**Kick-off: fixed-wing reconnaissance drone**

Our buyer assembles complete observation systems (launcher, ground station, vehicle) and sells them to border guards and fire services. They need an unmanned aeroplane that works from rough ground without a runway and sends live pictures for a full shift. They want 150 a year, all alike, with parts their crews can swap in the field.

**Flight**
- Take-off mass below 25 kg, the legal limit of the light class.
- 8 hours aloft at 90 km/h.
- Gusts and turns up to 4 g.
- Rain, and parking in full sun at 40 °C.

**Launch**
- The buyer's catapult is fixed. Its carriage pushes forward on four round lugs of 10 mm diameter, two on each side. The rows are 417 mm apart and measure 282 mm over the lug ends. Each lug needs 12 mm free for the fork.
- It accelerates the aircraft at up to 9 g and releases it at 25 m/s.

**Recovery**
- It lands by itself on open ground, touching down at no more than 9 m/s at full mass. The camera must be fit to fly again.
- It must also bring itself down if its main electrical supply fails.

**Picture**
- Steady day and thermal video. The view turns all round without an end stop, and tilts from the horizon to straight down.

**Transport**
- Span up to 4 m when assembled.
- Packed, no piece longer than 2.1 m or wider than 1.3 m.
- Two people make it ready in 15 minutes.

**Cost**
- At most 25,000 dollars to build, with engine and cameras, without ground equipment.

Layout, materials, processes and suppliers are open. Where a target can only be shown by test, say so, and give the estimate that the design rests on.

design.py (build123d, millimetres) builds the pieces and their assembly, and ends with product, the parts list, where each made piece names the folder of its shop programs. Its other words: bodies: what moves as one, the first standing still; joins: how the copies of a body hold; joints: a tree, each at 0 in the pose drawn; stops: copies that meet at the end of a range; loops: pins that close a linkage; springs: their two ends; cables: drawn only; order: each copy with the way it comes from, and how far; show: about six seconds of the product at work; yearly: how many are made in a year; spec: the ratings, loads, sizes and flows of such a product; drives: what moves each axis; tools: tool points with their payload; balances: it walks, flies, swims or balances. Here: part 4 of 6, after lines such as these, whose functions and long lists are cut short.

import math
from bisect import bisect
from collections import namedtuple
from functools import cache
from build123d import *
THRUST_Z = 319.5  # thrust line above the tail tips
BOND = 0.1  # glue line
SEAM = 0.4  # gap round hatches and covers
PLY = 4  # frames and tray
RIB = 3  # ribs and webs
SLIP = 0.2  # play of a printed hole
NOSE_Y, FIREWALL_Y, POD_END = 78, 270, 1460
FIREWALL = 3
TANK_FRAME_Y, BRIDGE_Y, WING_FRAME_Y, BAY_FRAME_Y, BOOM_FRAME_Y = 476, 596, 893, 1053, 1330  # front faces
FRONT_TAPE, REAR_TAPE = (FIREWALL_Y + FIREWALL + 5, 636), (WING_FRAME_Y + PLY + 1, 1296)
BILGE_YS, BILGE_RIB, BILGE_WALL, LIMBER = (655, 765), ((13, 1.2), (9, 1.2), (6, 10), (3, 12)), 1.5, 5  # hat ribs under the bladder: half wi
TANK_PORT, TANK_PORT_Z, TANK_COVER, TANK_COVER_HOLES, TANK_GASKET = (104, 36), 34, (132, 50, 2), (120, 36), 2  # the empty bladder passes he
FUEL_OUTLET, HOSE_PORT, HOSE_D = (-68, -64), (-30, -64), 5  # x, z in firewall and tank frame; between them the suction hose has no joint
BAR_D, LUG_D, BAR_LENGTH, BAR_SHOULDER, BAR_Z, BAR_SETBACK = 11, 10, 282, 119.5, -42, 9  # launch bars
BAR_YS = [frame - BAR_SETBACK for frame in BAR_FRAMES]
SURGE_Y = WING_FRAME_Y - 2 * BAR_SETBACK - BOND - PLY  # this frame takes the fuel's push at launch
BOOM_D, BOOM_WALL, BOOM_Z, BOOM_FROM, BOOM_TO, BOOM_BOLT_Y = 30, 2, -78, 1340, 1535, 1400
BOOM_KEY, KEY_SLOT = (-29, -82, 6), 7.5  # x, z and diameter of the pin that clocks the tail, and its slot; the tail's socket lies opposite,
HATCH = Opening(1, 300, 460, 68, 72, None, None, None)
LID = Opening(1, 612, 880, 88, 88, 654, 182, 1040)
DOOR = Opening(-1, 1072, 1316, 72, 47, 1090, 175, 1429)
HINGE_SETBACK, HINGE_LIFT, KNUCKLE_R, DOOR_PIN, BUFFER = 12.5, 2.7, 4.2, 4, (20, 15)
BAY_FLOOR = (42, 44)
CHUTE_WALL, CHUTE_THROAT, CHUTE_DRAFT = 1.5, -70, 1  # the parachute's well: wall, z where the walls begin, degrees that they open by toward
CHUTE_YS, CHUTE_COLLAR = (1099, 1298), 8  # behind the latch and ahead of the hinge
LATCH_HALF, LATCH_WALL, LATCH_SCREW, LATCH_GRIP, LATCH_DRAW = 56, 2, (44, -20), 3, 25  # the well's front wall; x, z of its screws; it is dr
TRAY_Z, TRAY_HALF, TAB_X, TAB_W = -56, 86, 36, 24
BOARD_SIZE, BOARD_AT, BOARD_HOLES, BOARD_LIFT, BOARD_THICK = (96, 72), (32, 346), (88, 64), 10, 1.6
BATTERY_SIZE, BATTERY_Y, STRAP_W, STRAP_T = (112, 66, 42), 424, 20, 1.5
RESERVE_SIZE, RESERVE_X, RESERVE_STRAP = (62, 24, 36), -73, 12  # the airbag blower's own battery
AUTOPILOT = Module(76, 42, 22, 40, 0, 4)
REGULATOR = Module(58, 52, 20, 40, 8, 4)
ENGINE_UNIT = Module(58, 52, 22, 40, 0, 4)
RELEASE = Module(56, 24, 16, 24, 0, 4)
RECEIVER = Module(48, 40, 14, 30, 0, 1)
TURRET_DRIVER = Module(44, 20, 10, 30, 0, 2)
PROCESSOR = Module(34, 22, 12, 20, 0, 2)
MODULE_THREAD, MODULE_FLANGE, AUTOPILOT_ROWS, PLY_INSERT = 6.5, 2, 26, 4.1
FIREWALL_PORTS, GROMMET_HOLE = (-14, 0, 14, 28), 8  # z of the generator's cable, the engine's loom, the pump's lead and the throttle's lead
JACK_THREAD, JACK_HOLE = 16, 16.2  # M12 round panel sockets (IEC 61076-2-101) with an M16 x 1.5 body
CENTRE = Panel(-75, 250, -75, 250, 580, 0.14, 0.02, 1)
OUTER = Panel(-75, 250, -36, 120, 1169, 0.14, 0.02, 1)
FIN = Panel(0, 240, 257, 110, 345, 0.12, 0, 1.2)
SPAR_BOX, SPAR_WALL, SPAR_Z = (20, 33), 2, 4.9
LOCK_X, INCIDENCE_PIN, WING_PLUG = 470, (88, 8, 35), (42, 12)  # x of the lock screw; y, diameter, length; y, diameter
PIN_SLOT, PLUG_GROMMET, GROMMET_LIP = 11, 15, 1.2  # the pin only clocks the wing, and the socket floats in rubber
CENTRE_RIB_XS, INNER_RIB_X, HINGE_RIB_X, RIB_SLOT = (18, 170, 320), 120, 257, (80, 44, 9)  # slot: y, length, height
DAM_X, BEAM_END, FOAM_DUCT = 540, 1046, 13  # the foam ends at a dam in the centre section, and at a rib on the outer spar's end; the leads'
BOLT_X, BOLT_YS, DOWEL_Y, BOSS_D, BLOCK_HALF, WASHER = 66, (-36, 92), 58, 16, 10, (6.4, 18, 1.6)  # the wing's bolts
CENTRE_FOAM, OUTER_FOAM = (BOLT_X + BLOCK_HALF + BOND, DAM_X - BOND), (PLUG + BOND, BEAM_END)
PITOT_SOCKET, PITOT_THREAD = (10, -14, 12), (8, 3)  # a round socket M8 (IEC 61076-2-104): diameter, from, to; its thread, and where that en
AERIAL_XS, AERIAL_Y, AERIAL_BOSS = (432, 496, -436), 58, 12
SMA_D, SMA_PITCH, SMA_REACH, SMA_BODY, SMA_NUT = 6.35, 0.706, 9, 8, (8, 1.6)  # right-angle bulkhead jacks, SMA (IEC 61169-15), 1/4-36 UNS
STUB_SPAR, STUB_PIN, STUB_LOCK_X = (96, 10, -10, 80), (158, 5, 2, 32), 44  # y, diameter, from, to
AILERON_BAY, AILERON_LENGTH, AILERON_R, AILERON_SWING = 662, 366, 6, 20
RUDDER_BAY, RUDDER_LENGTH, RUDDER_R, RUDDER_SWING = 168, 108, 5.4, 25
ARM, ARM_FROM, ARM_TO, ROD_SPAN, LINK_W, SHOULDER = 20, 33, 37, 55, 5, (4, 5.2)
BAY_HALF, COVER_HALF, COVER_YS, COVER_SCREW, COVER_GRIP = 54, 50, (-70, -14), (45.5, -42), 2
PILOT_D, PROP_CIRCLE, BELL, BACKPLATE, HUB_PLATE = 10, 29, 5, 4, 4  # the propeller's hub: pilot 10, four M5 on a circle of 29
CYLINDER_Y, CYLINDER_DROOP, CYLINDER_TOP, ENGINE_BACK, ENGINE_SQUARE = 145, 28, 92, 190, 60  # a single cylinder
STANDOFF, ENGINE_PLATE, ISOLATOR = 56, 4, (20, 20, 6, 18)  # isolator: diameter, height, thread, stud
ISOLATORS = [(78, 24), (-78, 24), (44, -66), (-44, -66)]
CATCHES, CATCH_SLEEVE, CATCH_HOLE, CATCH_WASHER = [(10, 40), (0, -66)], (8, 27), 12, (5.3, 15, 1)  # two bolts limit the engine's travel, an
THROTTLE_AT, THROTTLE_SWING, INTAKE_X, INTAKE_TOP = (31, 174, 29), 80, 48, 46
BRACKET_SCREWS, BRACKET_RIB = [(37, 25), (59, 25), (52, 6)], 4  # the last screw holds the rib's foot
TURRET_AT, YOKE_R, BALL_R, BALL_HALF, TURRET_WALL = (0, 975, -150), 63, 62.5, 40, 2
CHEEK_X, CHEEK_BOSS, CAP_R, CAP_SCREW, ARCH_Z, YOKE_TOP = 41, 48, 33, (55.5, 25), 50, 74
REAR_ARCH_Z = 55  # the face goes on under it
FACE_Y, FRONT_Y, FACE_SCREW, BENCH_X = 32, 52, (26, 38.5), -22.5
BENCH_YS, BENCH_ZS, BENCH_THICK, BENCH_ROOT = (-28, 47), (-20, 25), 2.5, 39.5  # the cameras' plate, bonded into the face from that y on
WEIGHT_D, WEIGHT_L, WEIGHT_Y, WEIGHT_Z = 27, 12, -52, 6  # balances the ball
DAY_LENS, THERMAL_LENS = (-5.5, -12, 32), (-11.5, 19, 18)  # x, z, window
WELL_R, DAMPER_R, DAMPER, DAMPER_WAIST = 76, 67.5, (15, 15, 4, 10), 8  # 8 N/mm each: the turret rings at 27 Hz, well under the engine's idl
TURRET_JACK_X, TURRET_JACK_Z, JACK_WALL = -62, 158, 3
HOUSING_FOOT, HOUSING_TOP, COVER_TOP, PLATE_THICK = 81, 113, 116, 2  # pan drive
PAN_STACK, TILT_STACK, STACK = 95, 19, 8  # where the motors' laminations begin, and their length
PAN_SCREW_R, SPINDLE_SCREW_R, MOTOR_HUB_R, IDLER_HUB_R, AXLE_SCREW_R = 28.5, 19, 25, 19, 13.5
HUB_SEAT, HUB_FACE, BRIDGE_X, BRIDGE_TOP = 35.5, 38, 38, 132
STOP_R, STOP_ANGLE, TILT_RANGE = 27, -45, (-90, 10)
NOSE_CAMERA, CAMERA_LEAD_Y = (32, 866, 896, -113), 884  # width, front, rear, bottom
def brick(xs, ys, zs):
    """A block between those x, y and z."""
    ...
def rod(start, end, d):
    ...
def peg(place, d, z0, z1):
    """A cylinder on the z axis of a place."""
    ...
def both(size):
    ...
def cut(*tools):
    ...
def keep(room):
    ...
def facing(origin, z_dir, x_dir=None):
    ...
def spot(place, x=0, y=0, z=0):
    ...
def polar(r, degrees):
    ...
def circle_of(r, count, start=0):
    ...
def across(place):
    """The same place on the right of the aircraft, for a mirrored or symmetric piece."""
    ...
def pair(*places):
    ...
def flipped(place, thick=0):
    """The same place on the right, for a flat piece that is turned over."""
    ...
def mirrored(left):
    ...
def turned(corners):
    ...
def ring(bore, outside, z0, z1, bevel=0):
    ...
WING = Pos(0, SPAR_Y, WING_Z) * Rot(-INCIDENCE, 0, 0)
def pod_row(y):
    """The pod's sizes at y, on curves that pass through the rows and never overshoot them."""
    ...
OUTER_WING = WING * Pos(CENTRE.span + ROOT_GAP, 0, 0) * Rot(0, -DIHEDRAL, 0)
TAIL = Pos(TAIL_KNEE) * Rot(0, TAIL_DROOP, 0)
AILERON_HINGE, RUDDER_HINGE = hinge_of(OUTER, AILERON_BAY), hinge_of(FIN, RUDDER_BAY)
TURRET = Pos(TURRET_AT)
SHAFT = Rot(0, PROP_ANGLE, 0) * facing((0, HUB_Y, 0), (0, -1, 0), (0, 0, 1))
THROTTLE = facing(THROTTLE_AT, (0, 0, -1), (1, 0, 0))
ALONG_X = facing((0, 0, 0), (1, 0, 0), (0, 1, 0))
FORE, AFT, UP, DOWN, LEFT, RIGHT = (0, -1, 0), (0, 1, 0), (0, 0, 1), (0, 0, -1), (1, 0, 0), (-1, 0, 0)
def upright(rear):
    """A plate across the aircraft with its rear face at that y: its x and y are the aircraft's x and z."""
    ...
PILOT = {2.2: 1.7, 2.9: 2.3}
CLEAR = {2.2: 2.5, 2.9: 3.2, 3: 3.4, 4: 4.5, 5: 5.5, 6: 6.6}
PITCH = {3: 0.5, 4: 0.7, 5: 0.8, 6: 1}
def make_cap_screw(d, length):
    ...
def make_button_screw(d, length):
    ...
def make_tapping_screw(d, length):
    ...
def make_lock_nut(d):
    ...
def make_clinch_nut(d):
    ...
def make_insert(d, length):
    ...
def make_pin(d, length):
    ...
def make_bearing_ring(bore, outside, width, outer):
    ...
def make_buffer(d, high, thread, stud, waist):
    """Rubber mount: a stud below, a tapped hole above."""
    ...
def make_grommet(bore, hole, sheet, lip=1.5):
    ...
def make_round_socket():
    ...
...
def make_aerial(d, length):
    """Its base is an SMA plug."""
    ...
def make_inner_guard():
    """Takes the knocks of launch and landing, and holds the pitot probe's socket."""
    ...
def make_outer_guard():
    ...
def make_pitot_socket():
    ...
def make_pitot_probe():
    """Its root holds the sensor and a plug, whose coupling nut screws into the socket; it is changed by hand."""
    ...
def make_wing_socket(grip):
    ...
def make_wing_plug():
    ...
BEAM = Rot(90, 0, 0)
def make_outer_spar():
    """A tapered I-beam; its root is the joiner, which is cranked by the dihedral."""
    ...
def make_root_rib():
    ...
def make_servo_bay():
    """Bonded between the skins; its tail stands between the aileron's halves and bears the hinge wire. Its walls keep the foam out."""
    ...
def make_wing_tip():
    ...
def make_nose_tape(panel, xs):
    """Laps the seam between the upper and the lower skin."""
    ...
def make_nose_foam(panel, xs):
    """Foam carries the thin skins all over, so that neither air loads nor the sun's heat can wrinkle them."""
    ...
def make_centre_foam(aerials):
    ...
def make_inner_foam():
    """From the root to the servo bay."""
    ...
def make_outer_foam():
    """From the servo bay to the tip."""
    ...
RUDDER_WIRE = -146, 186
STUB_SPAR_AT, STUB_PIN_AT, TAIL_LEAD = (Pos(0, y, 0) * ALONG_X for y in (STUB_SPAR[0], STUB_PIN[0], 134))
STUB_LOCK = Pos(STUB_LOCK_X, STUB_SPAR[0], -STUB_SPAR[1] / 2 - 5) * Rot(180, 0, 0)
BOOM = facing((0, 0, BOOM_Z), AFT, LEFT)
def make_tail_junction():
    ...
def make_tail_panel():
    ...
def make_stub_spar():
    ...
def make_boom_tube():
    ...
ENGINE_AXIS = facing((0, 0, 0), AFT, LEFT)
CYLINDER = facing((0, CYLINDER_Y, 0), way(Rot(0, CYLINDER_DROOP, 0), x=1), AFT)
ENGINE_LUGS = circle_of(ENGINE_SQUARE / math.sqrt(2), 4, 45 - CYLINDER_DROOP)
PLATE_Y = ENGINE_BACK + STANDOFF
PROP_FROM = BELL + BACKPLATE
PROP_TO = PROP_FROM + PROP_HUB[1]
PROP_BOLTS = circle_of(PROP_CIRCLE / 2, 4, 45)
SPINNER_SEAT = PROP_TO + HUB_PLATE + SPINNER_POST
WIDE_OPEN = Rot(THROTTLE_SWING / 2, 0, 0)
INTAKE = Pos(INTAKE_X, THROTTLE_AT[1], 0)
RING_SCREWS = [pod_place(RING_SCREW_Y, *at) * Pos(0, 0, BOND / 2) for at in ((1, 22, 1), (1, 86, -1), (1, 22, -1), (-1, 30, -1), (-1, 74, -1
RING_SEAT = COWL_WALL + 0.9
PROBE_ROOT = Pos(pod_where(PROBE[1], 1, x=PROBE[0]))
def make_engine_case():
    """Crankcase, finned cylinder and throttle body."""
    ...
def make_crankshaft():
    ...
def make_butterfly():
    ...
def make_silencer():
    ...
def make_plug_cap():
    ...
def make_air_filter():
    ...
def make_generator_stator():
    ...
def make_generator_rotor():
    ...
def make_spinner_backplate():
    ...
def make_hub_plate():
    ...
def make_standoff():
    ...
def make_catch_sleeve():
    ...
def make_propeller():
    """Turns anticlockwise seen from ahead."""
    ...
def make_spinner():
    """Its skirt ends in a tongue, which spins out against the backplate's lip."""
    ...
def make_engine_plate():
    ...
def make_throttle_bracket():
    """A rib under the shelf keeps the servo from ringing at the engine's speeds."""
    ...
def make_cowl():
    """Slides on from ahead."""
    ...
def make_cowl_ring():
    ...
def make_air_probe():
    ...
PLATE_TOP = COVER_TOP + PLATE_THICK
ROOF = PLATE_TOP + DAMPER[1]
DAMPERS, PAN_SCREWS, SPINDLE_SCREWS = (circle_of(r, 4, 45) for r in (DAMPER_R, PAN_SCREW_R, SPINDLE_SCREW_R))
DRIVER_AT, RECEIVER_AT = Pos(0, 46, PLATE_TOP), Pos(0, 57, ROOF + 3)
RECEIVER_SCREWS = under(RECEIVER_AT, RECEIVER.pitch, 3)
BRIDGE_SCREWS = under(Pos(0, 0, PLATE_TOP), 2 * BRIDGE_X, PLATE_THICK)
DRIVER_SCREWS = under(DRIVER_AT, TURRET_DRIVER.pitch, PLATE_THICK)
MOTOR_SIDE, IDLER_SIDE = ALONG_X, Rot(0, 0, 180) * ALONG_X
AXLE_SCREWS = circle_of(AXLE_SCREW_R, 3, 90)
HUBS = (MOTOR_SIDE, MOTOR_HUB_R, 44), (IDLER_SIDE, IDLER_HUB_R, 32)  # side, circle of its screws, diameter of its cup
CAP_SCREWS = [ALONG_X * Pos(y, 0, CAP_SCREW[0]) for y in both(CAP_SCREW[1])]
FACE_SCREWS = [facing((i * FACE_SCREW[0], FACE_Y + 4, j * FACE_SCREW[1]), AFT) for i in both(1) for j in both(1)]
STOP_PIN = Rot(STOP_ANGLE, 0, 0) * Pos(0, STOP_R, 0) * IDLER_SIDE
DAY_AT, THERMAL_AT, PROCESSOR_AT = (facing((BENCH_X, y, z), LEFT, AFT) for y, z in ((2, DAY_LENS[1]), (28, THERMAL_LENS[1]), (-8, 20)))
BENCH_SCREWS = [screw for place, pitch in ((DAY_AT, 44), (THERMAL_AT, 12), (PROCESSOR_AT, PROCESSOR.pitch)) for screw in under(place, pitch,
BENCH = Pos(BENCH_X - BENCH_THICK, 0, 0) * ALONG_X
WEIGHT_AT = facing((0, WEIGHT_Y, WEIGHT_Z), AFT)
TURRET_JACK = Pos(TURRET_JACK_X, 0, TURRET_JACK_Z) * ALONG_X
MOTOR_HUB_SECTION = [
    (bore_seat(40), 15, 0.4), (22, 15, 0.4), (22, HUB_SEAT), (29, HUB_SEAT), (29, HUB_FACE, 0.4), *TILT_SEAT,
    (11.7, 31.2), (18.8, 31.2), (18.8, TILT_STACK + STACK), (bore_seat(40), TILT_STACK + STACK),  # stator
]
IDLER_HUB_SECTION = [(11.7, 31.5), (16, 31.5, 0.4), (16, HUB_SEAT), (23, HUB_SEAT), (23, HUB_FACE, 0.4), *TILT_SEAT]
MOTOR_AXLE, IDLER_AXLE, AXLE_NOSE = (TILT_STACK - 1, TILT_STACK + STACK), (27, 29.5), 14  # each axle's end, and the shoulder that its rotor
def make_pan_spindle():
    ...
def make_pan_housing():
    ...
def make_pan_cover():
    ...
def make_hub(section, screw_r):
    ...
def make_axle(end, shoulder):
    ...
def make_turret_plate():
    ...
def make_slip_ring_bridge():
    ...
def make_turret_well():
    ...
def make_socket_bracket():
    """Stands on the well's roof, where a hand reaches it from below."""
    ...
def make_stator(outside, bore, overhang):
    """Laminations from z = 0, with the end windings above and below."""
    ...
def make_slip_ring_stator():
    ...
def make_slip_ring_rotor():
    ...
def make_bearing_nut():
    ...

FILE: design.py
def capsule(r, top):
    """A ball that runs up into a cylinder."""
    with BuildPart() as body:
        with BuildSketch(Plane.XZ):
            with BuildLine():
                Polyline((0, -r), (0, top), (r, top), (r, 0))
                RadiusArc((r, 0), (0, -r), r)
            make_face()
        revolve(axis=Axis.Z)
    return body.part


def make_turret_yoke():
    """A collar and two cheeks; the ball goes in from below."""
    lining = capsule(YOKE_R - TURRET_WALL, YOKE_TOP - 3)
    with BuildPart() as yoke:
        add(capsule(YOKE_R, YOKE_TOP))
        cut(lining)
        for side in (MOTOR_SIDE, IDLER_SIDE):
            add(side * brick(both(70), (-70, ARCH_Z - 10), (CHEEK_X, CHEEK_X + TURRET_WALL)) & capsule(YOKE_R - 1, YOKE_TOP))
            add(peg(side, 36, CHEEK_X, CHEEK_BOSS))
            cut(peg(side, 2 * CAP_R, CHEEK_BOSS + 0.5, 70), peg(side, 20, CHEEK_X - 1, CHEEK_BOSS + 1))
            cut(*(peg(side * Pos(x, y, 0), PILOT[2.9], CHEEK_X - 1, CHEEK_BOSS + 1) for x, y in AXLE_SCREWS))
        for screw in pair(*CAP_SCREWS):
            add(peg(screw, 6.5, CHEEK_X + 1 - CAP_SCREW[0], -COVER_GRIP))
            cut(peg(screw, PILOT[2.2], -9, 0))
        add(peg(STOP_PIN, 9, CHEEK_X, CHEEK_BOSS))
        cut(peg(STOP_PIN, 5 + BOND, CHEEK_X - 1, CHEEK_BOSS + 1))
        for z, reach in ((ARCH_Z, 70), (REAR_ARCH_Z, -70)):  # the arches over the ball
            with BuildSketch(Plane.XZ):
                with Locations((0, z)):
                    RectangleRounded(2 * CHEEK_X, 200, 24, align=(Align.CENTER, Align.MAX))
            extrude(amount=reach, mode=Mode.SUBTRACT)
        cut(peg(Pos(), 20 + SLIP, 60, 80), *(peg(Pos(x, y, 0), CLEAR[3], 60, 80) for x, y in SPINDLE_SCREWS))
    return yoke.part


@cache
def make_cheek_cap():
    with BuildPart() as cap:
        add(capsule(YOKE_R, YOKE_TOP))
        cut(capsule(YOKE_R - TURRET_WALL, YOKE_TOP - 3))
        keep(peg(MOTOR_SIDE, 2 * (CAP_R - SEAM), 40, 70))
        for screw in CAP_SCREWS:
            screw_seat(screw, 2.2, COVER_GRIP, 7)
    return cap.part


def ball_room(wall):
    """The ball with its flat sides and front, so far under its skin."""
    return upright(0) * Rot(0, 0, 90) * Solid.make_sphere(BALL_R - wall) & brick(both(BALL_HALF - wall), (-70, FRONT_Y - wall), both(70))


def ball_shell():
    return ball_room(0) - ball_room(TURRET_WALL)


def stop_slot(grow, x0, x1):
    """The arc in the ball's side that the stop pin runs in."""
    first, last = STOP_ANGLE - TILT_RANGE[1] - 1, STOP_ANGLE - TILT_RANGE[0] + 1
    with BuildSketch() as slot:
        SlotArc(Edge.make_circle(STOP_R, start_angle=first, end_angle=last), 6 + 2 * grow)
    return Solid.extrude(Plane.YZ.offset(x0) * slot.face(), (x1 - x0, 0, 0))


def make_turret_ball():
    with BuildPart() as ball:
        add(ball_shell())
        for screw in FACE_SCREWS:
            add(peg(screw, 8, -13, -4))
            add(rod(spot(screw, z=-8), spot(screw, z=-8) * 1.2, 5) & ball_room(1))
            cut(peg(screw, PILOT[2.2], -11, 0))
        add(stop_slot(1.5, 1 - BALL_HALF, 5 - BALL_HALF))
        for side, screw_r, cup in HUBS:
            add(peg(side, 2 * screw_r + 11, HUB_SEAT - 2.5, BALL_HALF - 1))
            for x, y in circle_of(screw_r, 3, 90):
                add(peg(side * Pos(x, y, 0), 6.5, HUB_SEAT - 8, HUB_SEAT - 1))
                cut(peg(side * Pos(x, y, 0), PILOT[2.9], HUB_SEAT - 9, HUB_SEAT + 1))
            cut(peg(side, 2 * screw_r + 8.6, HUB_SEAT, BALL_HALF + 1), peg(side, cup + SLIP, 20, BALL_HALF))
        cut(stop_slot(0, -1 - BALL_HALF, 3.5 - BALL_HALF))
        add(peg(WEIGHT_AT, 12, -15, 0) & ball_room(1))
        cut(peg(WEIGHT_AT, PILOT[2.9], -8, 1))
        keep(brick(both(70), (-70, FACE_Y), both(70)))
    return ball.part


def make_turret_face():
    """Carries both windows, and the cameras' bench in the slot of a solid cheek."""
    with BuildPart() as face:
        add(ball_shell() & brick(both(70), (FACE_Y, 70), both(70)))
        add(brick((-BALL_HALF, BENCH_X + 2), (BENCH_ROOT, FRONT_Y), (BENCH_ZS[0] - 2, BENCH_ZS[1] + 2)) & ball_room(1))
        cut(brick((BENCH_X - BENCH_THICK - BOND, BENCH_X + BOND), (0, BENCH_YS[1]), (BENCH_ZS[0] - BOND, BENCH_ZS[1] + BOND)))
        for screw in FACE_SCREWS:
            add(peg(screw, 7.5, -4, 14) & ball_room(1.2))
            cut(peg(screw, 5, 0, 20), peg(screw, CLEAR[2.2], -5, 1))
        for x, z, d in (DAY_LENS, THERMAL_LENS):
            window = facing((x, FRONT_Y, z), AFT)
            add(peg(window, d + 3, -3.5, -1))
            cut(peg(window, d + BOND, -2, 1), peg(window, d - 3, -4, 1))
    return face.part


def make_camera_bench():
    with BuildPart() as bench:
        with BuildSketch() as plate:
            with Locations((sum(BENCH_YS) / 2, sum(BENCH_ZS) / 2)):
                Rectangle(BENCH_YS[1] - BENCH_YS[0], BENCH_ZS[1] - BENCH_ZS[0])
            chamfer(plate.vertices(), 2)
            with Locations(*[(screw.position.Y, screw.position.Z) for screw in BENCH_SCREWS]):
                Circle(CLEAR[3] / 2, mode=Mode.SUBTRACT)
        extrude(amount=BENCH_THICK)
    return bench.part


WEIGHT_SECTION = [(CLEAR[2.9] / 2, 0), (WEIGHT_D / 2, 0, 0.5), (WEIGHT_D / 2, WEIGHT_L, 0.5), (CLEAR[2.9] / 2, WEIGHT_L)]


def make_counterweight():
    return turned(WEIGHT_SECTION)


def make_window(d):
    return turned([(0, 0), (d / 2, 0), (d / 2, 2, 0.2), (0, 2)])


def make_camera(length, width, lens, reach, pitch):
    """It looks along x, and is screwed down by one side."""
    with BuildPart() as camera:
        add(brick(both(length / 2), both(width / 2), (0, width)))
        chamfer(camera.edges().filter_by(Axis.X), 1)
        add(rod((0, 0, width / 2), (reach, 0, width / 2), lens))
        cut(Pos(reach + lens - 1.2, 0, width / 2) * Solid.make_sphere(lens), *(peg(Pos(x, 0, 0), 3, 0, MODULE_THREAD) for x in both(pitch / 2)))
    return camera.part


def make_nose_camera():
    width, front, rear, bottom = NOSE_CAMERA
    with BuildPart() as camera:
        add(brick(both(width / 2), (front, rear), (bottom, pod_row(front)[1] - BOND)))
        fillet(camera.edges().filter_by(Axis.Z) + camera.edges().group_by(Axis.Z)[0], 4)
        cut(rod((0, front - 1, bottom + 12), (0, front + 2, bottom + 12), 14))
    return camera.part

# ================================================================ Where the repeated pieces stand

AIRCRAFT = Pos(0, 0, THRUST_Z)
FLIP = Rot(180, 0, 0)
AILERONS, RUDDERS = pair(OUTER_WING * AILERON_HINGE), pair(TAIL * RUDDER_HINGE)
DOORS = LID, DOOR
LATCHES = [door_latch(opening) for opening in DOORS]

# Each linkage is a parallelogram: servo arm, push rod, and a horn or the throttle's lever
Linkage = namedtuple("Linkage", "name hinge end angle range")
LINKAGES = [
    Linkage(f"{side} {'outer' if end == hand else 'inner'} {surface}", hinge, end, 0, both(swing))
    for surface, hinges, swing in (("aileron", AILERONS, AILERON_SWING), ("ruddervator", RUDDERS, RUDDER_SWING))
    for end in (1, -1)
    for side, hand, hinge in zip(("left", "right"), (1, -1), hinges)
] + [Linkage("throttle", THROTTLE, 1, THROTTLE_SWING / 2, (-THROTTLE_SWING, 0))]
SERVOS = [(servo_axis(link.hinge), link.end, link.angle) for link in LINKAGES] + [(LATCHES[0], 1, 0), (CHUTE_SERVO, -1, -90)]


def arm_tip(link, y, x):
    """On the pin of the servo's arm (y = -ROD_SPAN) or of the horn (y = 0); z points along the pin, to its head."""
    drop, aft = polar(ARM, link.angle)
    return link.hinge * facing((link.end * x, y + aft, -drop), (link.end, 0, 0), (0, 1 if y else -1, 0))


LINK_SCREWS, BALL_LINKS = ([arm_tip(link, y, x) for link in LINKAGES for y in (-ROD_SPAN, 0)] for x in (ARM_TO, LINK_X))
PUSH_RODS = [eye * Pos((ROD_SPAN - 40) / 2, 0, 0) * Rot(0, -90, 0) for eye in BALL_LINKS[1::2]]
LATCH_PINS = [latch * Pos(ARM_TO, 0, -ARM) * ALONG_X for latch in LATCHES]
SERVO_SCREWS = [screw for axis, end, _ in SERVOS for screw in servo_screws(axis, end)]
COVER_SCREWS = [place for frame, panel, hinge in ((OUTER_WING, OUTER, AILERON_HINGE), (TAIL, FIN, RUDDER_HINGE)) for place in pair(*(frame * screw for screw in cover_screws(panel, hinge)))]
ISOLATOR_AT = [facing((x, FIREWALL_Y, z), FORE) for x, z in ISOLATORS]
STANDOFF_AT = [facing((x, ENGINE_BACK, z), AFT) for x, z in ENGINE_LUGS]
CATCH_AT = [facing((x, FIREWALL_Y, z), FORE) for x, z in CATCHES]
CLINCH_AT = {d: [facing((x, TRAY_YS[0], z), AFT) for x, z in places] for d, places in ((6, ISOLATORS), (5, CATCHES), (3, xz(PUMP_SCREWS)))}
THIMBLES = [place for y in BAR_YS for place in pair(Pos(BAR_SHOULDER, y, BAR_Z) * ALONG_X)]
HORN_BUSHES = [link.hinge * facing((link.end * ARM_FROM, 0, 0), (link.end, 0, 0)) for link in LINKAGES[:-1]]
BAY_BUSHES = [hinge * facing((end * (ARM_FROM - 0.6), 0, 0), (-end, 0, 0)) for hinge in AILERONS for end in both(1)]
HINGE_BRACKETS = pair(*(OUTER_WING * AILERON_PLAN * Pos(x, 0, spot(AILERON_HINGE, x).Z) for x in both(MIDDLE_HINGE)))
AILERON_WIRES = [AILERONS[0] * ALONG_X, across(AILERONS[0] * ALONG_X) * Rot(0, 0, 180)]
JACKS = (GROUND_JACK, PANEL_WALL), (TURRET * TURRET_JACK, JACK_WALL)
WING_JOINTS = pair(WING * Pos(CENTRE.span, 0, 0) * PLUG_AT)
AERIAL_ROOTS = [WING * Pos(x, 0, 0) * AERIAL_ROOT * Rot(0, 0, 180 * (x < 0)) for x in AERIAL_XS]
FLOATING = [*WING_JOINTS, TAIL_JACK]
TILT_BEARINGS = [TURRET * side * Pos(0, 0, HUB_FACE - 5) for side in (MOTOR_SIDE, IDLER_SIDE)]
HUB_SCREWS = [TURRET * side * Pos(x, y, HUB_FACE) for side, r, _ in HUBS for x, y in circle_of(r, 3, 90)]


def flat_pair(place, thick):
    return [place, flipped(place, thick)]


def rib_places(frame, *xs):
    return [place for x in xs for place in flat_pair(frame * Pos(x, 0, 0) * ALONG_X, RIB)]


def up_to(z, places):
    return [TURRET * Pos(x, y, z) for x, y in places]


UNIT_SCREWS = FIREWALL_SCREWS + [TURRET * screw for screw in RECEIVER_SCREWS] + PUMP_SCREWS + TANK_COVER_SCREWS + LATCH_SCREWS
PLY_INSERTS = [screw * Pos(0, 0, -MODULE_FLANGE) for screw in TRAY_SCREWS] + [screw * Pos(0, 0, -TANK_COVER[2] - TANK_GASKET) for screw in TANK_COVER_SCREWS]
PLY_INSERTS += [screw * Pos(0, 0, -LATCH_GRIP) for screw in LATCH_SCREWS]


if __name__ == "__main__":
    assembly = Compound(children=[
        make_hull(),  # Hull-1
        make_deck(),  # Deck-1
        upright(FIREWALL_Y + FIREWALL) * make_firewall(),  # Firewall-1
        upright(TANK_FRAME_Y + PLY) * make_tank_frame(),  # Tank frame-1
        upright(BRIDGE_Y + PLY) * make_bridge_frame(),  # Bridge frame-1
        upright(SURGE_Y + PLY) * make_surge_frame(),  # Surge frame-1
        upright(WING_FRAME_Y + PLY) * make_wing_frame(),  # Wing frame-1
        upright(BAY_FRAME_Y + PLY) * make_bay_frame(),  # Bay frame-1
        upright(BOOM_FRAME_Y + PLY) * make_boom_frame(),  # Boom frame-1
        make_seam_tape(FRONT_TAPE),  # Left front seam tape-1
        mirrored(make_seam_tape(FRONT_TAPE)),  # Right front seam tape-1
        make_seam_tape(REAR_TAPE),  # Left rear seam tape-1
        mirrored(make_seam_tape(REAR_TAPE)),  # Right rear seam tape-1
        make_bilge_rib(BILGE_YS[0]),  # Front bilge rib-1
        make_bilge_rib(BILGE_YS[1]),  # Rear bilge rib-1
        make_saddle_rail(),  # Left saddle rail-1
        mirrored(make_saddle_rail()),  # Right saddle rail-1
        Pos(0, 0, TRAY_Z) * make_tray(),  # Avionics tray-1
        *[place * make_board_spacer() for place in BOARD_SPACERS],  # Board spacer
        *[place * Pos(0, 0, -PLY) * FLIP * make_button_screw(3, 8) for place in BOARD_SPACERS],  # Spacer screw
        BOARD * make_power_board(),  # Power board-1
        *[BOARD * Pos(x, y, BOARD_THICK) * make_button_screw(3, 6) for x, y in BOARD_CORNERS],  # Board screw
        AUTOPILOT_AT * make_module(AUTOPILOT, AUTOPILOT_HOLES),  # Autopilot-1
        RELEASE_AT * make_module(RELEASE, RELEASE_HOLES),  # Release controller-1
        *[place * make_insert(3, PLY) for place in PLY_INSERTS],  # Plywood insert
        *[screw * make_button_screw(3, 6) for screw in TRAY_SCREWS],  # Tray screw
        REGULATOR_AT * make_module(REGULATOR),  # Generator regulator-1
        ENGINE_UNIT_AT * make_module(ENGINE_UNIT),  # Engine controller-1
        TANK_COVER_AT * Pos(0, 0, -TANK_GASKET) * make_tank_gasket(),  # Tank cover gasket-1
        TANK_COVER_AT * make_tank_cover(),  # Tank cover-1
        RADIO_AT * make_radio(),  # Radio-1
        *[screw * make_button_screw(3, 6) for screw in RADIO_SCREWS],  # Radio screw
        TURRET * RECEIVER_AT * make_module(RECEIVER),  # Satellite receiver-1
        PUMP_AT * make_fuel_pump(),  # Fuel pump-1
        *[place * make_clinch_nut(3) for place in CLINCH_AT[3]],  # Pump nut
        *[screw * make_button_screw(3, 8) for screw in UNIT_SCREWS],  # Unit screw
        Pos(0, BATTERY_Y, TRAY_TOP) * make_battery(),  # Battery-1
        Pos(0, BATTERY_Y, TRAY_TOP) * make_battery_strap(BATTERY_SIZE, STRAP_W),  # Battery strap-1
        RESERVE_AT * make_recovery_battery(),  # Recovery battery-1
        RESERVE_AT * make_battery_strap(RESERVE_SIZE, RESERVE_STRAP),  # Recovery battery strap-1

        *[Pos(0, 0, TRAY_TOP) * upright(y + PLY / 2) * make_battery_stop() for y in BATTERY_STOP_YS],  # Battery stop
        *[facing((x, FIREWALL_Y, z), AFT) * make_grommet(HOSE_D + SLIP, GROMMET_HOLE, FIREWALL) for x, z in FIREWALL_GROMMETS],  # Grommet
        make_fuel_bladder(),  # Fuel bladder-1
        FILLER * make_filler_neck(),  # Filler neck-1
        BLADDER_OUTLET * make_bladder_outlet(),  # Bladder outlet-1
        BLADDER_OUTLET * make_fuel_coupling(),  # Fuel coupling-1
        make_filler_collar(),  # Filler collar-1
        *[screw * make_button_screw(3, 10) for screw in NECK_SCREWS],  # Neck screw
        make_fuel(),  # Fuel-1
        FILLER * make_filler_cap(),  # Filler cap-1
        *[Pos(0, y, BAR_Z) * ALONG_X * make_launch_bar() for y in BAR_YS],  # Launch bar
        *[place * make_thimble() for place in THIMBLES],  # Bridle thimble
        make_lug_block(TANK_FRAME_Y),  # Left front lug block-1
        mirrored(make_lug_block(TANK_FRAME_Y)),  # Right front lug block-1
        make_lug_block(WING_FRAME_Y),  # Left rear lug block-1
        mirrored(make_lug_block(WING_FRAME_Y)),  # Right rear lug block-1
        make_boom_socket(),  # Boom socket-1
        BOOM_BOLT * Pos(0, 0, -47) * FLIP * make_insert(5, 8),  # Boom insert-1
        BOOM_BOLT * make_button_screw(5, 45),  # Boom bolt-1
        make_vent_panel(),  # Vent panel-1
        MAIN_SWITCH * make_rocker_switch(),  # Main switch-1
        ENGINE_SWITCH * make_rocker_switch(),  # Engine switch-1
        GROUND_JACK * make_round_socket(),  # Ground power socket-1
        GROUND_JACK * make_round_plug(3),  # Socket cap-1
        *[jack * Pos(0, 0, -wall) * FLIP * make_socket_nut() for jack, wall in JACKS],  # Socket nut
        make_air_scoop(),  # Air scoop-1
        make_water_trap(),  # Water trap-1
        FILTER * make_bay_filter(),  # Bay filter-1
        *[root * make_side_aerial() for root in pair(SIDE_AERIAL_ROOT)],  # Side aerial
        make_nose_camera(),  # Forward camera-1
        make_hatch_surround(),  # Hatch surround-1
        make_gasket(HATCH),  # Hatch gasket-1
        make_hatch(),  # Hatch-1
        *[screw * Pos(0, 0, -HATCH_GRIP) * make_insert(3, 6) for screw in HATCH_SCREWS],  # Hatch insert
        *[screw * make_button_screw(3, 8) for screw in HATCH_SCREWS],  # Hatch screw
        make_airbag_bay(),  # Airbag bay-1
        make_gasket(LID),  # Lid gasket-1
        make_door(LID),  # Airbag lid-1
        make_airbag(),  # Airbag-1
        BLOWER_DUCT * ring(NECK_D, NECK_D + 1, 32, 35),  # Airbag neck lashing-1
        Pos(0, STRIP_Y, BAY_FLOOR[1] + 1) * make_airbag_strip(),  # Airbag clamp strip-1
        *[screw * make_tapping_screw(2.9, 9.5) for screw in AIRBAG_SCREWS],  # Clamp strip screw
        BLOWER_AT * make_blower(),  # Airbag blower-1
        *[screw * make_tapping_screw(2.9, 9.5) for screw in BLOWER_SCREWS],  # Blower screw
        make_parachute_surround(),  # Parachute surround-1
        *[place * make_chute_side() for place in (CHUTE_SIDE, flipped(CHUTE_SIDE, CHUTE_WALL))],  # Parachute side wall
        upright(CHUTE_YS[1] + CHUTE_WALL) * make_chute_end(),  # Parachute rear wall-1
        make_latch_housing(),  # Latch housing-1
        make_gasket(DOOR),  # Door gasket-1
        make_door(DOOR),  # Parachute door-1
        make_parachute(),  # Parachute-1
        make_ejector_seat(),  # Ejector seat-1
        EJECTOR * make_ejector_spring(),  # Ejector spring-1
        EJECTOR * make_ejector_plate(),  # Ejector plate-1
        *[door_buffer(opening) * make_door_buffer() for opening in DOORS],  # Door buffer
        *[door_hinge(opening) * make_door_spring() for opening in DOORS],  # Door spring
        *[door_hinge(opening) * Pos(-30, 0, 0) * ALONG_X * make_pin(DOOR_PIN, 60) for opening in DOORS],  # Door pin
        *[latch * make_latch_hook() for latch in LATCHES],  # Latch hook
        *[screw * make_tapping_screw(2.2, 6.5) for latch in LATCHES for screw in hook_screws(latch)],  # Hook screw
        *[pin * make_shoulder_screw() for pin in LATCH_PINS],  # Latch pin
        WING * make_centre_skin(1),  # Centre wing upper skin-1
        WING * make_centre_skin(-1),  # Centre wing lower skin-1
        WING * Pos(0, 0, SPAR_Z) * make_centre_spar(),  # Centre spar-1
        WING * CENTRE_WEB[1] * BEAM * make_web(*CENTRE_WEB),  # Centre rear web-1
        WING * make_nose_tape(CENTRE, CENTRE_FOAM),  # Left centre nose tape-1
        WING * mirrored(make_nose_tape(CENTRE, CENTRE_FOAM)),  # Right centre nose tape-1
        WING * make_nose_foam(CENTRE, CENTRE_FOAM),  # Left centre nose foam-1
        WING * mirrored(make_nose_foam(CENTRE, CENTRE_FOAM)),  # Right centre nose foam-1
        WING * make_centre_foam(AERIAL_XS[:2]),  # Left centre foam-1
        WING * mirrored(make_centre_foam((-AERIAL_XS[2],))),  # Right centre foam-1
        *[place * make_rib(CENTRE, 0, CENTRE_RIB_YS) for place in rib_places(WING, *CENTRE_RIB_XS)],  # Centre rib
        *[place * make_dam(*NOSE_DAM) for place in rib_places(WING, DAM_X)],  # Nose dam
        *[place * make_dam(*REAR_DAM) for place in rib_places(WING, DAM_X)],  # Rear dam
        *[place * make_end_rib() for place in rib_places(WING, CENTRE.span - RIB)],  # End rib
        *[WING * Pos(x, 0, 0) * make_bolt_block(NOSE_RIB_YS) for x in both(BOLT_X)],  # Front bolt block
        *[WING * Pos(x, 0, 0) * make_bolt_block(CENTRE_RIB_YS) for x in both(BOLT_X)],  # Rear bolt block
        *[Pos(0, 0, WING_SEAT - bolt.position.Z) * bolt * make_insert(6, 10) for bolt in WING_BOLTS],  # Wing insert
        *[bolt * ring(*WASHER[:2], 0, WASHER[2]) for bolt in WING_BOLTS],  # Wing washer
        *[bolt * Pos(0, 0, WASHER[2]) * make_cap_screw(6, 16) for bolt in WING_BOLTS],  # Wing bolt
        *[dowel * make_pin(8, 20) for dowel in WING_DOWELS],  # Wing dowel
        *[WING * Pos(x, 0, 0) * make_aerial_block() for x in AERIAL_XS],  # Aerial block
        *[root * make_aerial_jack() for root in AERIAL_ROOTS],  # Aerial jack
        *[root * make_aerial_nut() for root in AERIAL_ROOTS],  # Aerial nut
        *[root * make_aerial(7, 100) for root in AERIAL_ROOTS[:2]],  # Stub aerial
        AERIAL_ROOTS[2] * make_aerial(3, 140),  # Whip aerial-1
        WING * make_inner_guard(),  # Left inner edge guard-1
        WING * mirrored(make_inner_guard()),  # Right inner edge guard-1
        *[WING * probe * make_pitot_socket() for probe in pair(PITOT)],  # Pitot socket
        *[WING * probe * make_pitot_probe() for probe in pair(PITOT)],  # Pitot probe
        *[joint * Pos(0, 0, -RIB) * make_grommet(WING_PLUG[1], PLUG_GROMMET, RIB, GROMMET_LIP) for joint in FLOATING],  # Socket grommet
        *[joint * make_wing_socket(RIB + GROMMET_LIP) for joint in WING_JOINTS],  # Wing socket
        *[joint * make_wing_plug() for joint in WING_JOINTS],  # Wing plug
        *[WING * screw * make_button_screw(5, 12) for screw in LOCK_SCREWS[::-1]],  # Wing lock screw
        OUTER_WING * make_outer_skin(1),  # Left wing upper skin-1
        OUTER_WING * make_outer_skin(-1),  # Left wing lower skin-1
        across(OUTER_WING) * mirrored(make_outer_skin(1)),  # Right wing upper skin-1
        across(OUTER_WING) * mirrored(make_outer_skin(-1)),  # Right wing lower skin-1
        *[place * make_outer_spar() for place in flat_pair(OUTER_WING * BEAM, 0)],  # Outer spar
        OUTER_WING * make_root_rib(),  # Left root rib-1
        across(OUTER_WING) * mirrored(make_root_rib()),  # Right root rib-1
        *[pin * make_pin(*INCIDENCE_PIN[1:]) for pin in pair(WING * Pos(CENTRE.span + 22 - INCIDENCE_PIN[2], 0, 0) * PIN_AT)],  # Incidence pin
        *[place * make_outer_rib(INNER_RIB_X) for place in rib_places(OUTER_WING, INNER_RIB_X)],  # Inner rib
        *[place * make_outer_rib(HINGE_RIB_X) for place in rib_places(OUTER_WING, HINGE_RIB_X)],  # Hinge rib
        *[place * make_dam(*TIP_RIB) for place in rib_places(OUTER_WING, TIP_RIB[1])],  # Tip rib
        OUTER_WING * make_nose_tape(OUTER, OUTER_FOAM),  # Left nose tape-1
        across(OUTER_WING) * mirrored(make_nose_tape(OUTER, OUTER_FOAM)),  # Right nose tape-1
        OUTER_WING * make_nose_foam(OUTER, OUTER_FOAM),  # Left nose foam-1
        across(OUTER_WING) * mirrored(make_nose_foam(OUTER, OUTER_FOAM)),  # Right nose foam-1
        OUTER_WING * make_inner_foam(),  # Left inner foam-1
        across(OUTER_WING) * mirrored(make_inner_foam()),  # Right inner foam-1
        OUTER_WING * make_outer_foam(),  # Left outer foam-1
        across(OUTER_WING) * mirrored(make_outer_foam()),  # Right outer foam-1
        *[place * make_web(*INNER_WEB) for place in flat_pair(OUTER_WING * INNER_WEB[1] * BEAM, RIB)],  # Inner rear web
        *[place * make_web(*OUTER_WEB) for place in flat_pair(OUTER_WING * OUTER_WEB[1] * BEAM, RIB)],  # Outer rear web
        OUTER_WING * make_servo_bay(),  # Left servo bay-1
        across(OUTER_WING) * mirrored(make_servo_bay()),  # Right servo bay-1
        OUTER_WING * make_servo_cover(OUTER),  # Left wing servo cover-1
        across(OUTER_WING) * mirrored(make_servo_cover(OUTER)),  # Right wing servo cover-1
        OUTER_WING * make_wing_tip(),  # Left wing tip-1
        across(OUTER_WING) * mirrored(make_wing_tip()),  # Right wing tip-1
        OUTER_WING * make_outer_guard(),  # Left outer edge guard-1
        across(OUTER_WING) * mirrored(make_outer_guard()),  # Right outer edge guard-1
        *[hinge * make_control_surface(AILERON_R, AILERON_LENGTH) for hinge in AILERONS],  # Aileron half A
        *[hinge * mirrored(make_control_surface(AILERON_R, AILERON_LENGTH)) for hinge in AILERONS],  # Aileron half B
        *[place * make_hinge_bracket() for place in HINGE_BRACKETS],  # Hinge bracket
        *[place * make_hinge_bush() for place in HORN_BUSHES + BAY_BUSHES],  # Hinge bush
        *[wire * make_aileron_wire() for wire in AILERON_WIRES],  # Aileron hinge wire
        *[screw * make_tapping_screw(2.2, 6.5) for screw in pair(OUTER_WING * WIRE_KEEPER)],  # Wire screw
        make_tail_junction(),  # Tail junction-1
        BOOM * Pos(0, 0, BOOM_FROM) * make_boom_tube(),  # Boom tube-1
        TAIL_JACK * make_wing_socket(RIB + GROMMET_LIP),  # Tail socket-1
        TAIL_JACK * make_wing_plug(),  # Tail plug-1
        BOOM_PIN * Pos(0, 0, -12) * make_pin(BOOM_KEY[2], 24),  # Boom pin-1
        *[place * make_stub_spar() for place in pair(TAIL * STUB_SPAR_AT)],  # Stub spar
        *[place * make_pin(STUB_PIN[1], STUB_PIN[3] - STUB_PIN[2]) for place in pair(TAIL * Pos(STUB_PIN[2], 0, 0) * STUB_PIN_AT)],  # Tail pin
        *[screw * make_button_screw(3, 12) for screw in pair(TAIL * STUB_LOCK)],  # Tail lock screw
        TAIL * make_tail_panel(),  # Left tail panel-1
        across(TAIL) * mirrored(make_tail_panel()),  # Right tail panel-1
        TAIL * make_servo_cover(FIN),  # Left tail servo cover-1
        across(TAIL) * mirrored(make_servo_cover(FIN)),  # Right tail servo cover-1
        *[hinge * make_control_surface(RUDDER_R, RUDDER_LENGTH) for hinge in RUDDERS],  # Ruddervator half A
        *[hinge * mirrored(make_control_surface(RUDDER_R, RUDDER_LENGTH)) for hinge in RUDDERS],  # Ruddervator half B
        *[wire * make_hinge_wire(RUDDER_WIRE) for wire in pair(RUDDERS[0] * ALONG_X)],  # Ruddervator hinge wire
        *[axis * Rot(0, 90 - 90 * end, 0) * make_servo_case() for axis, end, _ in SERVOS],  # Servo
        *[axis * Rot(angle, 0, 90 - 90 * end) * make_servo_arm() for axis, end, angle in SERVOS],  # Servo arm
        *[screw * make_tapping_screw(2.2, 6.5) for screw in SERVO_SCREWS],  # Servo screw
        *[screw * make_tapping_screw(2.2, 6.5) for screw in COVER_SCREWS],  # Cover screw
        *[screw * make_insert(3, 4) for screw in LINK_SCREWS[1:-2:2]],  # Horn insert
        *[screw * make_shoulder_screw() for screw in LINK_SCREWS],  # Link screw
        *[eye * make_ball_link() for eye in BALL_LINKS],  # Ball link
        *[place * make_push_rod() for place in PUSH_RODS],  # Push rod
        make_engine_case(),  # Engine-1
        SHAFT * make_crankshaft(),  # Crankshaft-1
        THROTTLE * make_butterfly(),  # Throttle butterfly-1
        make_silencer(),  # Silencer-1
        CYLINDER * Pos(0, 0, CYLINDER_TOP) * make_plug_cap(),  # Spark plug cap-1
        INTAKE * Pos(0, 0, INTAKE_TOP) * make_air_filter(),  # Air filter-1
        ENGINE_AXIS * Pos(0, 0, 94) * make_generator_stator(),  # Generator stator-1
        SHAFT * make_generator_rotor(),  # Generator rotor-1
        SHAFT * Pos(0, 0, BELL) * make_spinner_backplate(),  # Spinner backplate-1
        SHAFT * Pos(0, 0, PROP_FROM) * make_propeller(),  # Propeller-1
        SHAFT * Pos(0, 0, PROP_TO) * make_hub_plate(),  # Hub plate-1
        *[SHAFT * Pos(x, y, PROP_TO + HUB_PLATE) * make_cap_screw(5, 40) for x, y in PROP_BOLTS],  # Hub bolt with thread lock
        SHAFT * make_spinner(),  # Spinner-1
        SHAFT * Pos(0, 0, SPINNER_SEAT + 4) * make_cap_screw(4, 12),  # Spinner screw with thread lock-1
        *[place * make_standoff() for place in STANDOFF_AT],  # Engine stand-off
        upright(PLATE_Y + ENGINE_PLATE) * make_engine_plate(),  # Engine plate-1
        *[place * Pos(0, 0, STANDOFF + ENGINE_PLATE) * make_cap_screw(5, 70) for place in STANDOFF_AT],  # Engine bolt with thread lock
        *[place * make_buffer(*ISOLATOR, ISOLATOR[0] - 2) for place in ISOLATOR_AT],  # Engine isolator
        *[place * Pos(0, 0, ISOLATOR[1] + ENGINE_PLATE) * make_button_screw(6, 10) for place in ISOLATOR_AT],  # Isolator screw with thread lock
        *[place * make_clinch_nut(6) for place in CLINCH_AT[6]],  # Isolator nut
        *[place * make_catch_sleeve() for place in CATCH_AT],  # Catch sleeve
        *[place * ring(*CATCH_WASHER[:2], CATCH_SLEEVE[1], CATCH_SLEEVE[1] + CATCH_WASHER[2]) for place in CATCH_AT],  # Catch washer
        *[place * Pos(0, 0, CATCH_SLEEVE[1] + CATCH_WASHER[2]) * make_cap_screw(5, 35) for place in CATCH_AT],  # Catch bolt with thread lock
        *[place * make_clinch_nut(5) for place in CLINCH_AT[5]],  # Catch nut
        make_throttle_bracket(),  # Throttle servo bracket-1
        *[facing((x, PLATE_Y + ENGINE_PLATE, z), AFT) * make_tapping_screw(2.9, 9.5) for x, z in BRACKET_SCREWS],  # Bracket screw
        make_cowl_ring(),  # Cowl ring-1
        make_cowl(),  # Cowl-1
        *[screw * Pos(0, 0, -RING_SEAT) * make_insert(3, 6) for screw in RING_SCREWS],  # Cowl insert
        *[screw * make_button_screw(3, 8) for screw in RING_SCREWS],  # Cowl screw
        PROBE_ROOT * make_air_probe(),  # Air temperature probe-1
        TURRET * make_turret_well(),  # Turret well-1
        TURRET * make_socket_bracket(),  # Socket bracket-1
        TURRET * TURRET_JACK * make_round_socket(),  # Turret socket-1
        TURRET * TURRET_JACK * make_round_plug(30),  # Turret plug-1
        *[place * FLIP * make_buffer(*DAMPER, DAMPER_WAIST) for place in up_to(ROOF, DAMPERS)],  # Turret damper
        *[place * make_lock_nut(4) for place in up_to(ROOF + 3, DAMPERS)],  # Damper nut
        *[place * FLIP * make_button_screw(4, 6) for place in up_to(COVER_TOP, DAMPERS)],  # Turret screw with thread lock
        TURRET * Pos(0, 0, COVER_TOP) * make_turret_plate(),  # Turret plate-1
        TURRET * DRIVER_AT * make_module(TURRET_DRIVER),  # Turret motor driver-1
        *[TURRET * screw * make_button_screw(3, 8) for screw in DRIVER_SCREWS],  # Driver screw with thread lock
        TURRET * make_pan_housing(),  # Pan housing-1
        TURRET * make_pan_cover(),  # Pan cover-1
        *[place * make_cap_screw(3, 10) for place in up_to(PLATE_TOP, PAN_SCREWS)],  # Pan housing screw
        TURRET * make_pan_spindle(),  # Pan spindle-1
        TURRET * Pos(0, 0, HOUSING_FOOT) * make_bearing_ring(30, 42, 7, True),  # Lower pan bearing outer ring-1
        TURRET * Pos(0, 0, HOUSING_FOOT) * make_bearing_ring(30, 42, 7, False),  # Lower pan bearing inner ring-1
        TURRET * Pos(0, 0, COVER_TOP - 7) * make_bearing_ring(20, 32, 7, True),  # Upper pan bearing outer ring-1
        TURRET * Pos(0, 0, COVER_TOP - 7) * make_bearing_ring(20, 32, 7, False),  # Upper pan bearing inner ring-1
        TURRET * Pos(0, 0, COVER_TOP) * make_bearing_nut(),  # Bearing lock nut-1
        TURRET * Pos(0, 0, PAN_STACK) * make_stator(50, 35, 4),  # Pan motor stator-1
        TURRET * Pos(0, 0, PAN_STACK) * ring(26, 33.8, 0, STACK, 0.3),  # Pan motor rotor-1
        TURRET * Pos(0, 0, 122) * ring(18, 28, 0, 4, 0.3),  # Pan encoder ring-1
        TURRET * Pos(0, 0, BRIDGE_TOP - 3) * ring(19, 34, -2.5, 0),  # Pan encoder reader-1
        TURRET * make_slip_ring_bridge(),  # Slip ring bridge-1
        *[TURRET * screw * make_tapping_screw(2.9, 9.5) for screw in BRIDGE_SCREWS],  # Bridge screw
        TURRET * make_slip_ring_stator(),  # Slip ring stator-1
        TURRET * make_slip_ring_rotor(),  # Slip ring rotor-1
        TURRET * make_turret_yoke(),  # Turret yoke-1
        *[place * FLIP * make_button_screw(3, 8) for place in up_to(YOKE_TOP - 3, SPINDLE_SCREWS)],  # Yoke screw
        *[TURRET * turn * make_cheek_cap() for turn in (Rot(), Rot(0, 0, 180))],  # Cheek cap
        *[TURRET * screw * make_tapping_screw(2.2, 6.5) for screw in pair(*CAP_SCREWS)],  # Cheek screw
        TURRET * MOTOR_SIDE * make_axle(*MOTOR_AXLE),  # Motor axle-1
        TURRET * IDLER_SIDE * make_axle(*IDLER_AXLE),  # Idler axle-1
        *[TURRET * side * Pos(x, y, CHEEK_BOSS + 3) * make_tapping_screw(2.9, 9.5) for side, _, _ in HUBS for x, y in AXLE_SCREWS],  # Axle screw
        TURRET * STOP_PIN * Pos(0, 0, BALL_HALF - 3) * make_pin(5, CHEEK_BOSS - BALL_HALF + 3),  # Tilt stop buffer-1
        TURRET * make_turret_ball(),  # Turret ball-1

        TURRET * MOTOR_SIDE * make_hub(MOTOR_HUB_SECTION, MOTOR_HUB_R),  # Motor hub-1
        TURRET * IDLER_SIDE * make_hub(IDLER_HUB_SECTION, IDLER_HUB_R),  # Idler hub-1
        *[screw * make_tapping_screw(2.9, 9.5) for screw in HUB_SCREWS],  # Hub screw
        *[place * make_bearing_ring(17, 26, 5, True) for place in TILT_BEARINGS],  # Tilt bearing outer ring
        *[place * make_bearing_ring(17, 26, 5, False) for place in TILT_BEARINGS],  # Tilt bearing inner ring
        TURRET * MOTOR_SIDE * Pos(0, 0, TILT_STACK) * make_stator(40, 25.5, 3.6),  # Tilt motor stator-1
        TURRET * MOTOR_SIDE * Pos(0, 0, TILT_STACK) * ring(AXLE_NOSE, 24.7, 0, STACK, 0.3),  # Tilt motor rotor-1
        TURRET * IDLER_SIDE * ring(AXLE_NOSE, 26, *IDLER_AXLE, 0.3),  # Tilt encoder ring-1
        TURRET * IDLER_SIDE * Pos(0, 0, 30) * ring(19, 31, 0, 1.5),  # Tilt encoder reader-1
        TURRET * WEIGHT_AT * make_counterweight(),  # Counterweight-1
        TURRET * WEIGHT_AT * Pos(0, 0, WEIGHT_L) * make_tapping_screw(2.9, 19),  # Counterweight screw-1
        TURRET * make_turret_face(),  # Turret face-1
        TURRET * BENCH * make_camera_bench(),  # Camera bench-1
        *[TURRET * screw * make_tapping_screw(2.2, 9.5) for screw in FACE_SCREWS],  # Face screw
        TURRET * facing((DAY_LENS[0], FRONT_Y - 2, DAY_LENS[1]), AFT) * make_window(DAY_LENS[2]),  # Day window-1
        TURRET * facing((THERMAL_LENS[0], FRONT_Y - 2, THERMAL_LENS[1]), AFT) * make_window(THERMAL_LENS[2]),  # Thermal window-1
        TURRET * DAY_AT * make_camera(60, 34, 28, 46, 44),  # Day camera-1
        TURRET * THERMAL_AT * make_camera(22, 22, 14, 20, 12),  # Thermal camera-1
        TURRET * PROCESSOR_AT * make_module(PROCESSOR),  # Video processor-1
        *[TURRET * screw * make_button_screw(3, 6) for screw in BENCH_SCREWS],  # Camera screw
    ])
    assembly.location = AIRCRAFT


# ================================================================ The product

GREY_GREEN, PALE_GREY, BLACK = "#737d68 paint", "#b4bbc0 paint", "#1d2023 paint"
ALLOY, NYLON, ANODISED = "aluminium 6061-T6", "PA12", "anodised aluminium"
SIDES = "Left", "Right"


def handed(*names):
    return [f"{side} {name}" for name in names for side in SIDES]


def some(name, *numbers):
    return [f"{name}-{k}" for k in numbers]


def every(name, count):
    return some(name, *range(1, count + 1))


def ones(*names):
    return [f"{name}-1" for name in names]


def listed(vector):
    return [round(v, 4) + 0 for v in vector]


def at(place, x=0, y=0, z=0):
    return listed(spot(AIRCRAFT * place, x, y, z))


def thread(d, start, end, male=False, pitch=None):
    return {"male": male, "d": d, "pitch": pitch or PITCH[d], "from": listed(start), "to": listed(end)}


def bought(name, grams, finish, material, threads=(), **more):
    return {"bought": name, "grams": grams, "finish": finish, "material": material, **({"threads": list(threads)} if threads else {}), **more}


def unit(name, grams, pitch, finish="black anodised aluminium"):
    return bought(name, grams, finish, ALLOY, [thread(3, (x, 0, 0), (x, 0, MODULE_THREAD)) for x in both(pitch / 2)])


def buffer(kind, grams, finish, material, d, high, size, stud):
    threads = thread(size, (0, 0, 0), (0, 0, -stud), True), thread(size, (0, 0, high), (0, 0, high - size - 1))
    return bought(f"{kind}, {d} x {high} M{size}, stud {stud} mm and tapped hole", grams, finish, material, threads)


MADE = {
    # The skins that petrol, its vapour or the exhaust's oil can reach are of PPSU, which they don't craze; it is plasma-treated before it is bonded and painted
    ("PPSU", GREY_GREEN): ["Hull", "Deck", "Centre wing upper skin", "Centre wing lower skin"],
    ("PC", GREY_GREEN): handed("wing upper skin", "wing lower skin"),
    ("plywood", "varnished birch"): ["Tank frame", "Bridge frame", "Surge frame", "Wing frame", "Bay frame", "Boom frame", "Avionics tray", "Battery stop", "Parachute side wall", "Parachute rear wall", "Centre rear web", "Centre rib", "Nose dam", "Rear dam", "Inner rib", "Hinge rib", "Tip rib", "Inner rear web", "Outer rear web"],
    # The cowl must bear heat and petrol mist, as formed PC doesn't; moulded it costs, with its tool, less than half of what it would sintered
    ("PA6-GF30", GREY_GREEN): ["Cowl"],
    ("rubber NBR", "black rubber"): ["Tank cover gasket"],
    (NYLON, GREY_GREEN): ["Air scoop", "Filler collar", "Hatch", "Airbag lid", "Airbag bay", "Parachute door", "Parachute surround", "Tail junction", "Aileron half A", "Aileron half B", "Ruddervator half A", "Ruddervator half B", *handed("servo bay", "wing servo cover", "wing tip", "tail panel", "tail servo cover")],
    (NYLON, PALE_GREY): ["Vent panel", "Cowl ring", "Turret yoke", "Cheek cap", "Turret ball", "Turret face"],
    (NYLON, BLACK): ["Spinner", "Turret well", *handed("inner edge guard", "outer edge guard")],
    (NYLON, "grey plastic"): ["Boom socket", "Hinge bracket", "Hatch surround", "Front bolt block", "Rear bolt block", "Aerial block", "Throttle servo bracket", "Slip ring bridge", "Socket bracket", "Latch hook", "Latch housing", "Ejector seat", "Ejector plate", "Water trap", "Front bilge rib", "Rear bilge rib", *handed("root rib", "front lug block", "rear lug block", "saddle rail")],
    (ALLOY, ANODISED): ["Firewall", "Tank cover", "Camera bench", "Bridle thimble", "Airbag clamp strip", "Centre spar", "End rib", "Boom tube", "Stub spar", "Spinner backplate", "Hub plate", "Turret plate", "Pan housing", "Pan cover", "Pan spindle", "Motor hub", "Idler hub", "Motor axle", "Idler axle"],
    ("aluminium 7075-T6", ANODISED): ["Outer spar", "Launch bar"],
    # The engine's mount is steel: it is shaken, lies by the silencer, and keeps the balance point forward
    ("stainless steel 304", "stainless steel"): ["Engine stand-off", "Engine plate", "Catch sleeve", "Counterweight", "Ejector spring", "Aileron hinge wire", "Ruddervator hinge wire"],
    ("stainless spring steel 301", "stainless steel"): ["Door spring"],
    ("FR4", "green"): ["Power board"],
}
# Machine screws whose names say nothing of a lock are bought with a nylon locking patch, which leaves PC unharmed
STANDARD = {
    "TAPPING 2.2x6.5": ["Servo screw", "Cover screw", "Cheek screw", "Hook screw", "Wire screw"],
    "TAPPING 2.2x9.5": ["Face screw"],
    "TAPPING 2.9x9.5": ["Clamp strip screw", "Bracket screw", "Bridge screw", "Axle screw", "Hub screw", "Blower screw"],
    "TAPPING 2.9x19": ["Counterweight screw"],
    "ISO7380 M3x6": ["Camera screw", "Board screw", "Tray screw", "Radio screw"],
    "ISO7380 M3x8": ["Unit screw", "Spacer screw", "Driver screw with thread lock", "Hatch screw", "Cowl screw", "Yoke screw"],
    "ISO7380 M3x10": ["Neck screw"],
    "ISO7380 M3x12": ["Tail lock screw"],
    "ISO7380 M4x6": ["Turret screw with thread lock"],
    "ISO7380 M5x12": ["Wing lock screw"],
    "ISO7380 M5x45": ["Boom bolt"],
    "ISO7380 M6x10": ["Isolator screw with thread lock"],
    "ISO4762 M3x10": ["Pan housing screw"],
    "ISO4762 M4x12": ["Spinner screw with thread lock"],
    "ISO4762 M5x35": ["Catch bolt with thread lock"],
    "ISO4762 M5x40": ["Hub bolt with thread lock"],
    "ISO4762 M5x70": ["Engine bolt with thread lock"],
    "ISO4762 M6x16": ["Wing bolt"],
    "ISO10511 M4": ["Damper nut"],
    "CLINCH M3": ["Pump nut"],
    "CLINCH M5": ["Catch nut"],
    "CLINCH M6": ["Isolator nut"],
    "FOOT 20x15": ["Door buffer"],
    "INSERT M3x4": ["Horn insert", "Plywood insert"],
    "INSERT M3x6": ["Hatch insert", "Cowl insert"],
    "INSERT M5x8": ["Boom insert"],
    "INSERT M6x10": ["Wing insert"],
    "ISO2338 4x60": ["Door pin"],
    "ISO2338 5x30": ["Tail pin"],
    "ISO2338 6x24": ["Boom pin"],
    "ISO2338 8x20": ["Wing dowel"],
    "ISO2338 8x35": ["Incidence pin"],
    "ROD M3x40": ["Push rod"],
    "BEARING 6803": ["Tilt bearing outer ring", "Tilt bearing inner ring"],
    "BEARING 6804": ["Upper pan bearing outer ring", "Upper pan bearing inner ring"],
}
ENGINE = "aero motor: air-cooled two-stroke petrol engine 35 cm3, injected, 2.5 kW at 8000 rpm, 3.6 N m, with crank position sensor"
GENERATOR = "outer-rotor generator 72 mm, three-phase, 200 W"
SERVO = "brushless servo 13 mm, 24 V, CAN, steel gears 300:1, magnetic encoder, 1.5 N m, with arm"
PAN_MOTOR, TILT_MOTOR = "frameless gimbal motor 50 mm, stack 8, bore 26, 24 V, 0.25 N m", "frameless gimbal motor 40 mm, stack 8, bore 14, 24 V, 0.1 N m"
PAN_BEARING = "thin section bearing 30 x 42 x 7, radial, sealed 2RS, 2.9 kN"
PAN_ENCODER, TILT_ENCODER = "absolute magnetic ring encoder, bore 18, 17 bit", "absolute magnetic ring encoder, bore 14, 17 bit"
SLIP_RING = "capsule slip ring 16 mm, 12 ways, 2 A, with Ethernet pairs"
STEEL, STAINLESS = "bearing steel 100Cr6", "stainless steel 304"
SHOULDER_SCREW = bought("shoulder screw 4 x 5, M3, with locking patch", 1.5, "stainless steel", STAINLESS, [thread(3, (0, 0, 0), (0, 0, -4), True)])
ARM_THREAD = lambda turn: thread(3, spot(turn, ARM_TO, 0, -ARM), spot(turn, ARM_FROM, 0, -ARM))
SMA_THREAD = lambda start, end, male=False: thread(SMA_D, (0, 0, start), (0, 0, end), male, SMA_PITCH)
AERIAL_THREAD = SMA_THREAD(SMA_NUT[1] + 0.4, SMA_REACH)
PITOT_ENDS = (0, 0, PITOT_SOCKET[2]), (0, 0, PITOT_THREAD[1])
GASKET = lambda grams: bought("self-adhesive soft EPDM foam strip 3 x 1.5, 20 kPa at a quarter's squeeze", grams, "black rubber", "foam")
BLADDER = "fabric-reinforced fuel bladder 8 litres with flanged filler neck, weighted pick-up hose and valved outlet"
JACK_THREADS = thread(JACK_THREAD, (0, 0, 0), (0, 0, -14), True, 1.5), thread(12, (0, 0, 4), (0, 0, -6), pitch=1)
PLUG_THREAD = thread(12, (0, 0, 4), (0, 0, -5), True, 1)
FOAM_GRAMS = {"centre nose foam": 25, "centre foam": 44, "nose foam": 35, "inner foam": 44, "outer foam": 9}
BOUGHT = {
    "Engine": bought(ENGINE, 900, "#33363b paint", "aluminium A380", [thread(5, (x, ENGINE_BACK, z), (x, ENGINE_BACK - 12, z)) for x, z in ENGINE_LUGS]),
    "Crankshaft": bought(ENGINE, 240, "steel", "alloy steel 42CrMo4", [thread(5, (x, y, 0), (x, y, -11)) for x, y in PROP_BOLTS]),
    "Throttle butterfly": bought(ENGINE, 8, "stainless steel", STAINLESS, [ARM_THREAD(WIDE_OPEN)]),
    "Silencer": bought(ENGINE, 150, "#b98f7c metal", STAINLESS),
    "Spark plug cap": bought(ENGINE, 18, "black rubber", "silicone"),
    "Air filter": bought(ENGINE, 14, "aluminium", ALLOY),
    "Generator stator": bought(GENERATOR, 105, "copper", "electrical steel M270-35A"),
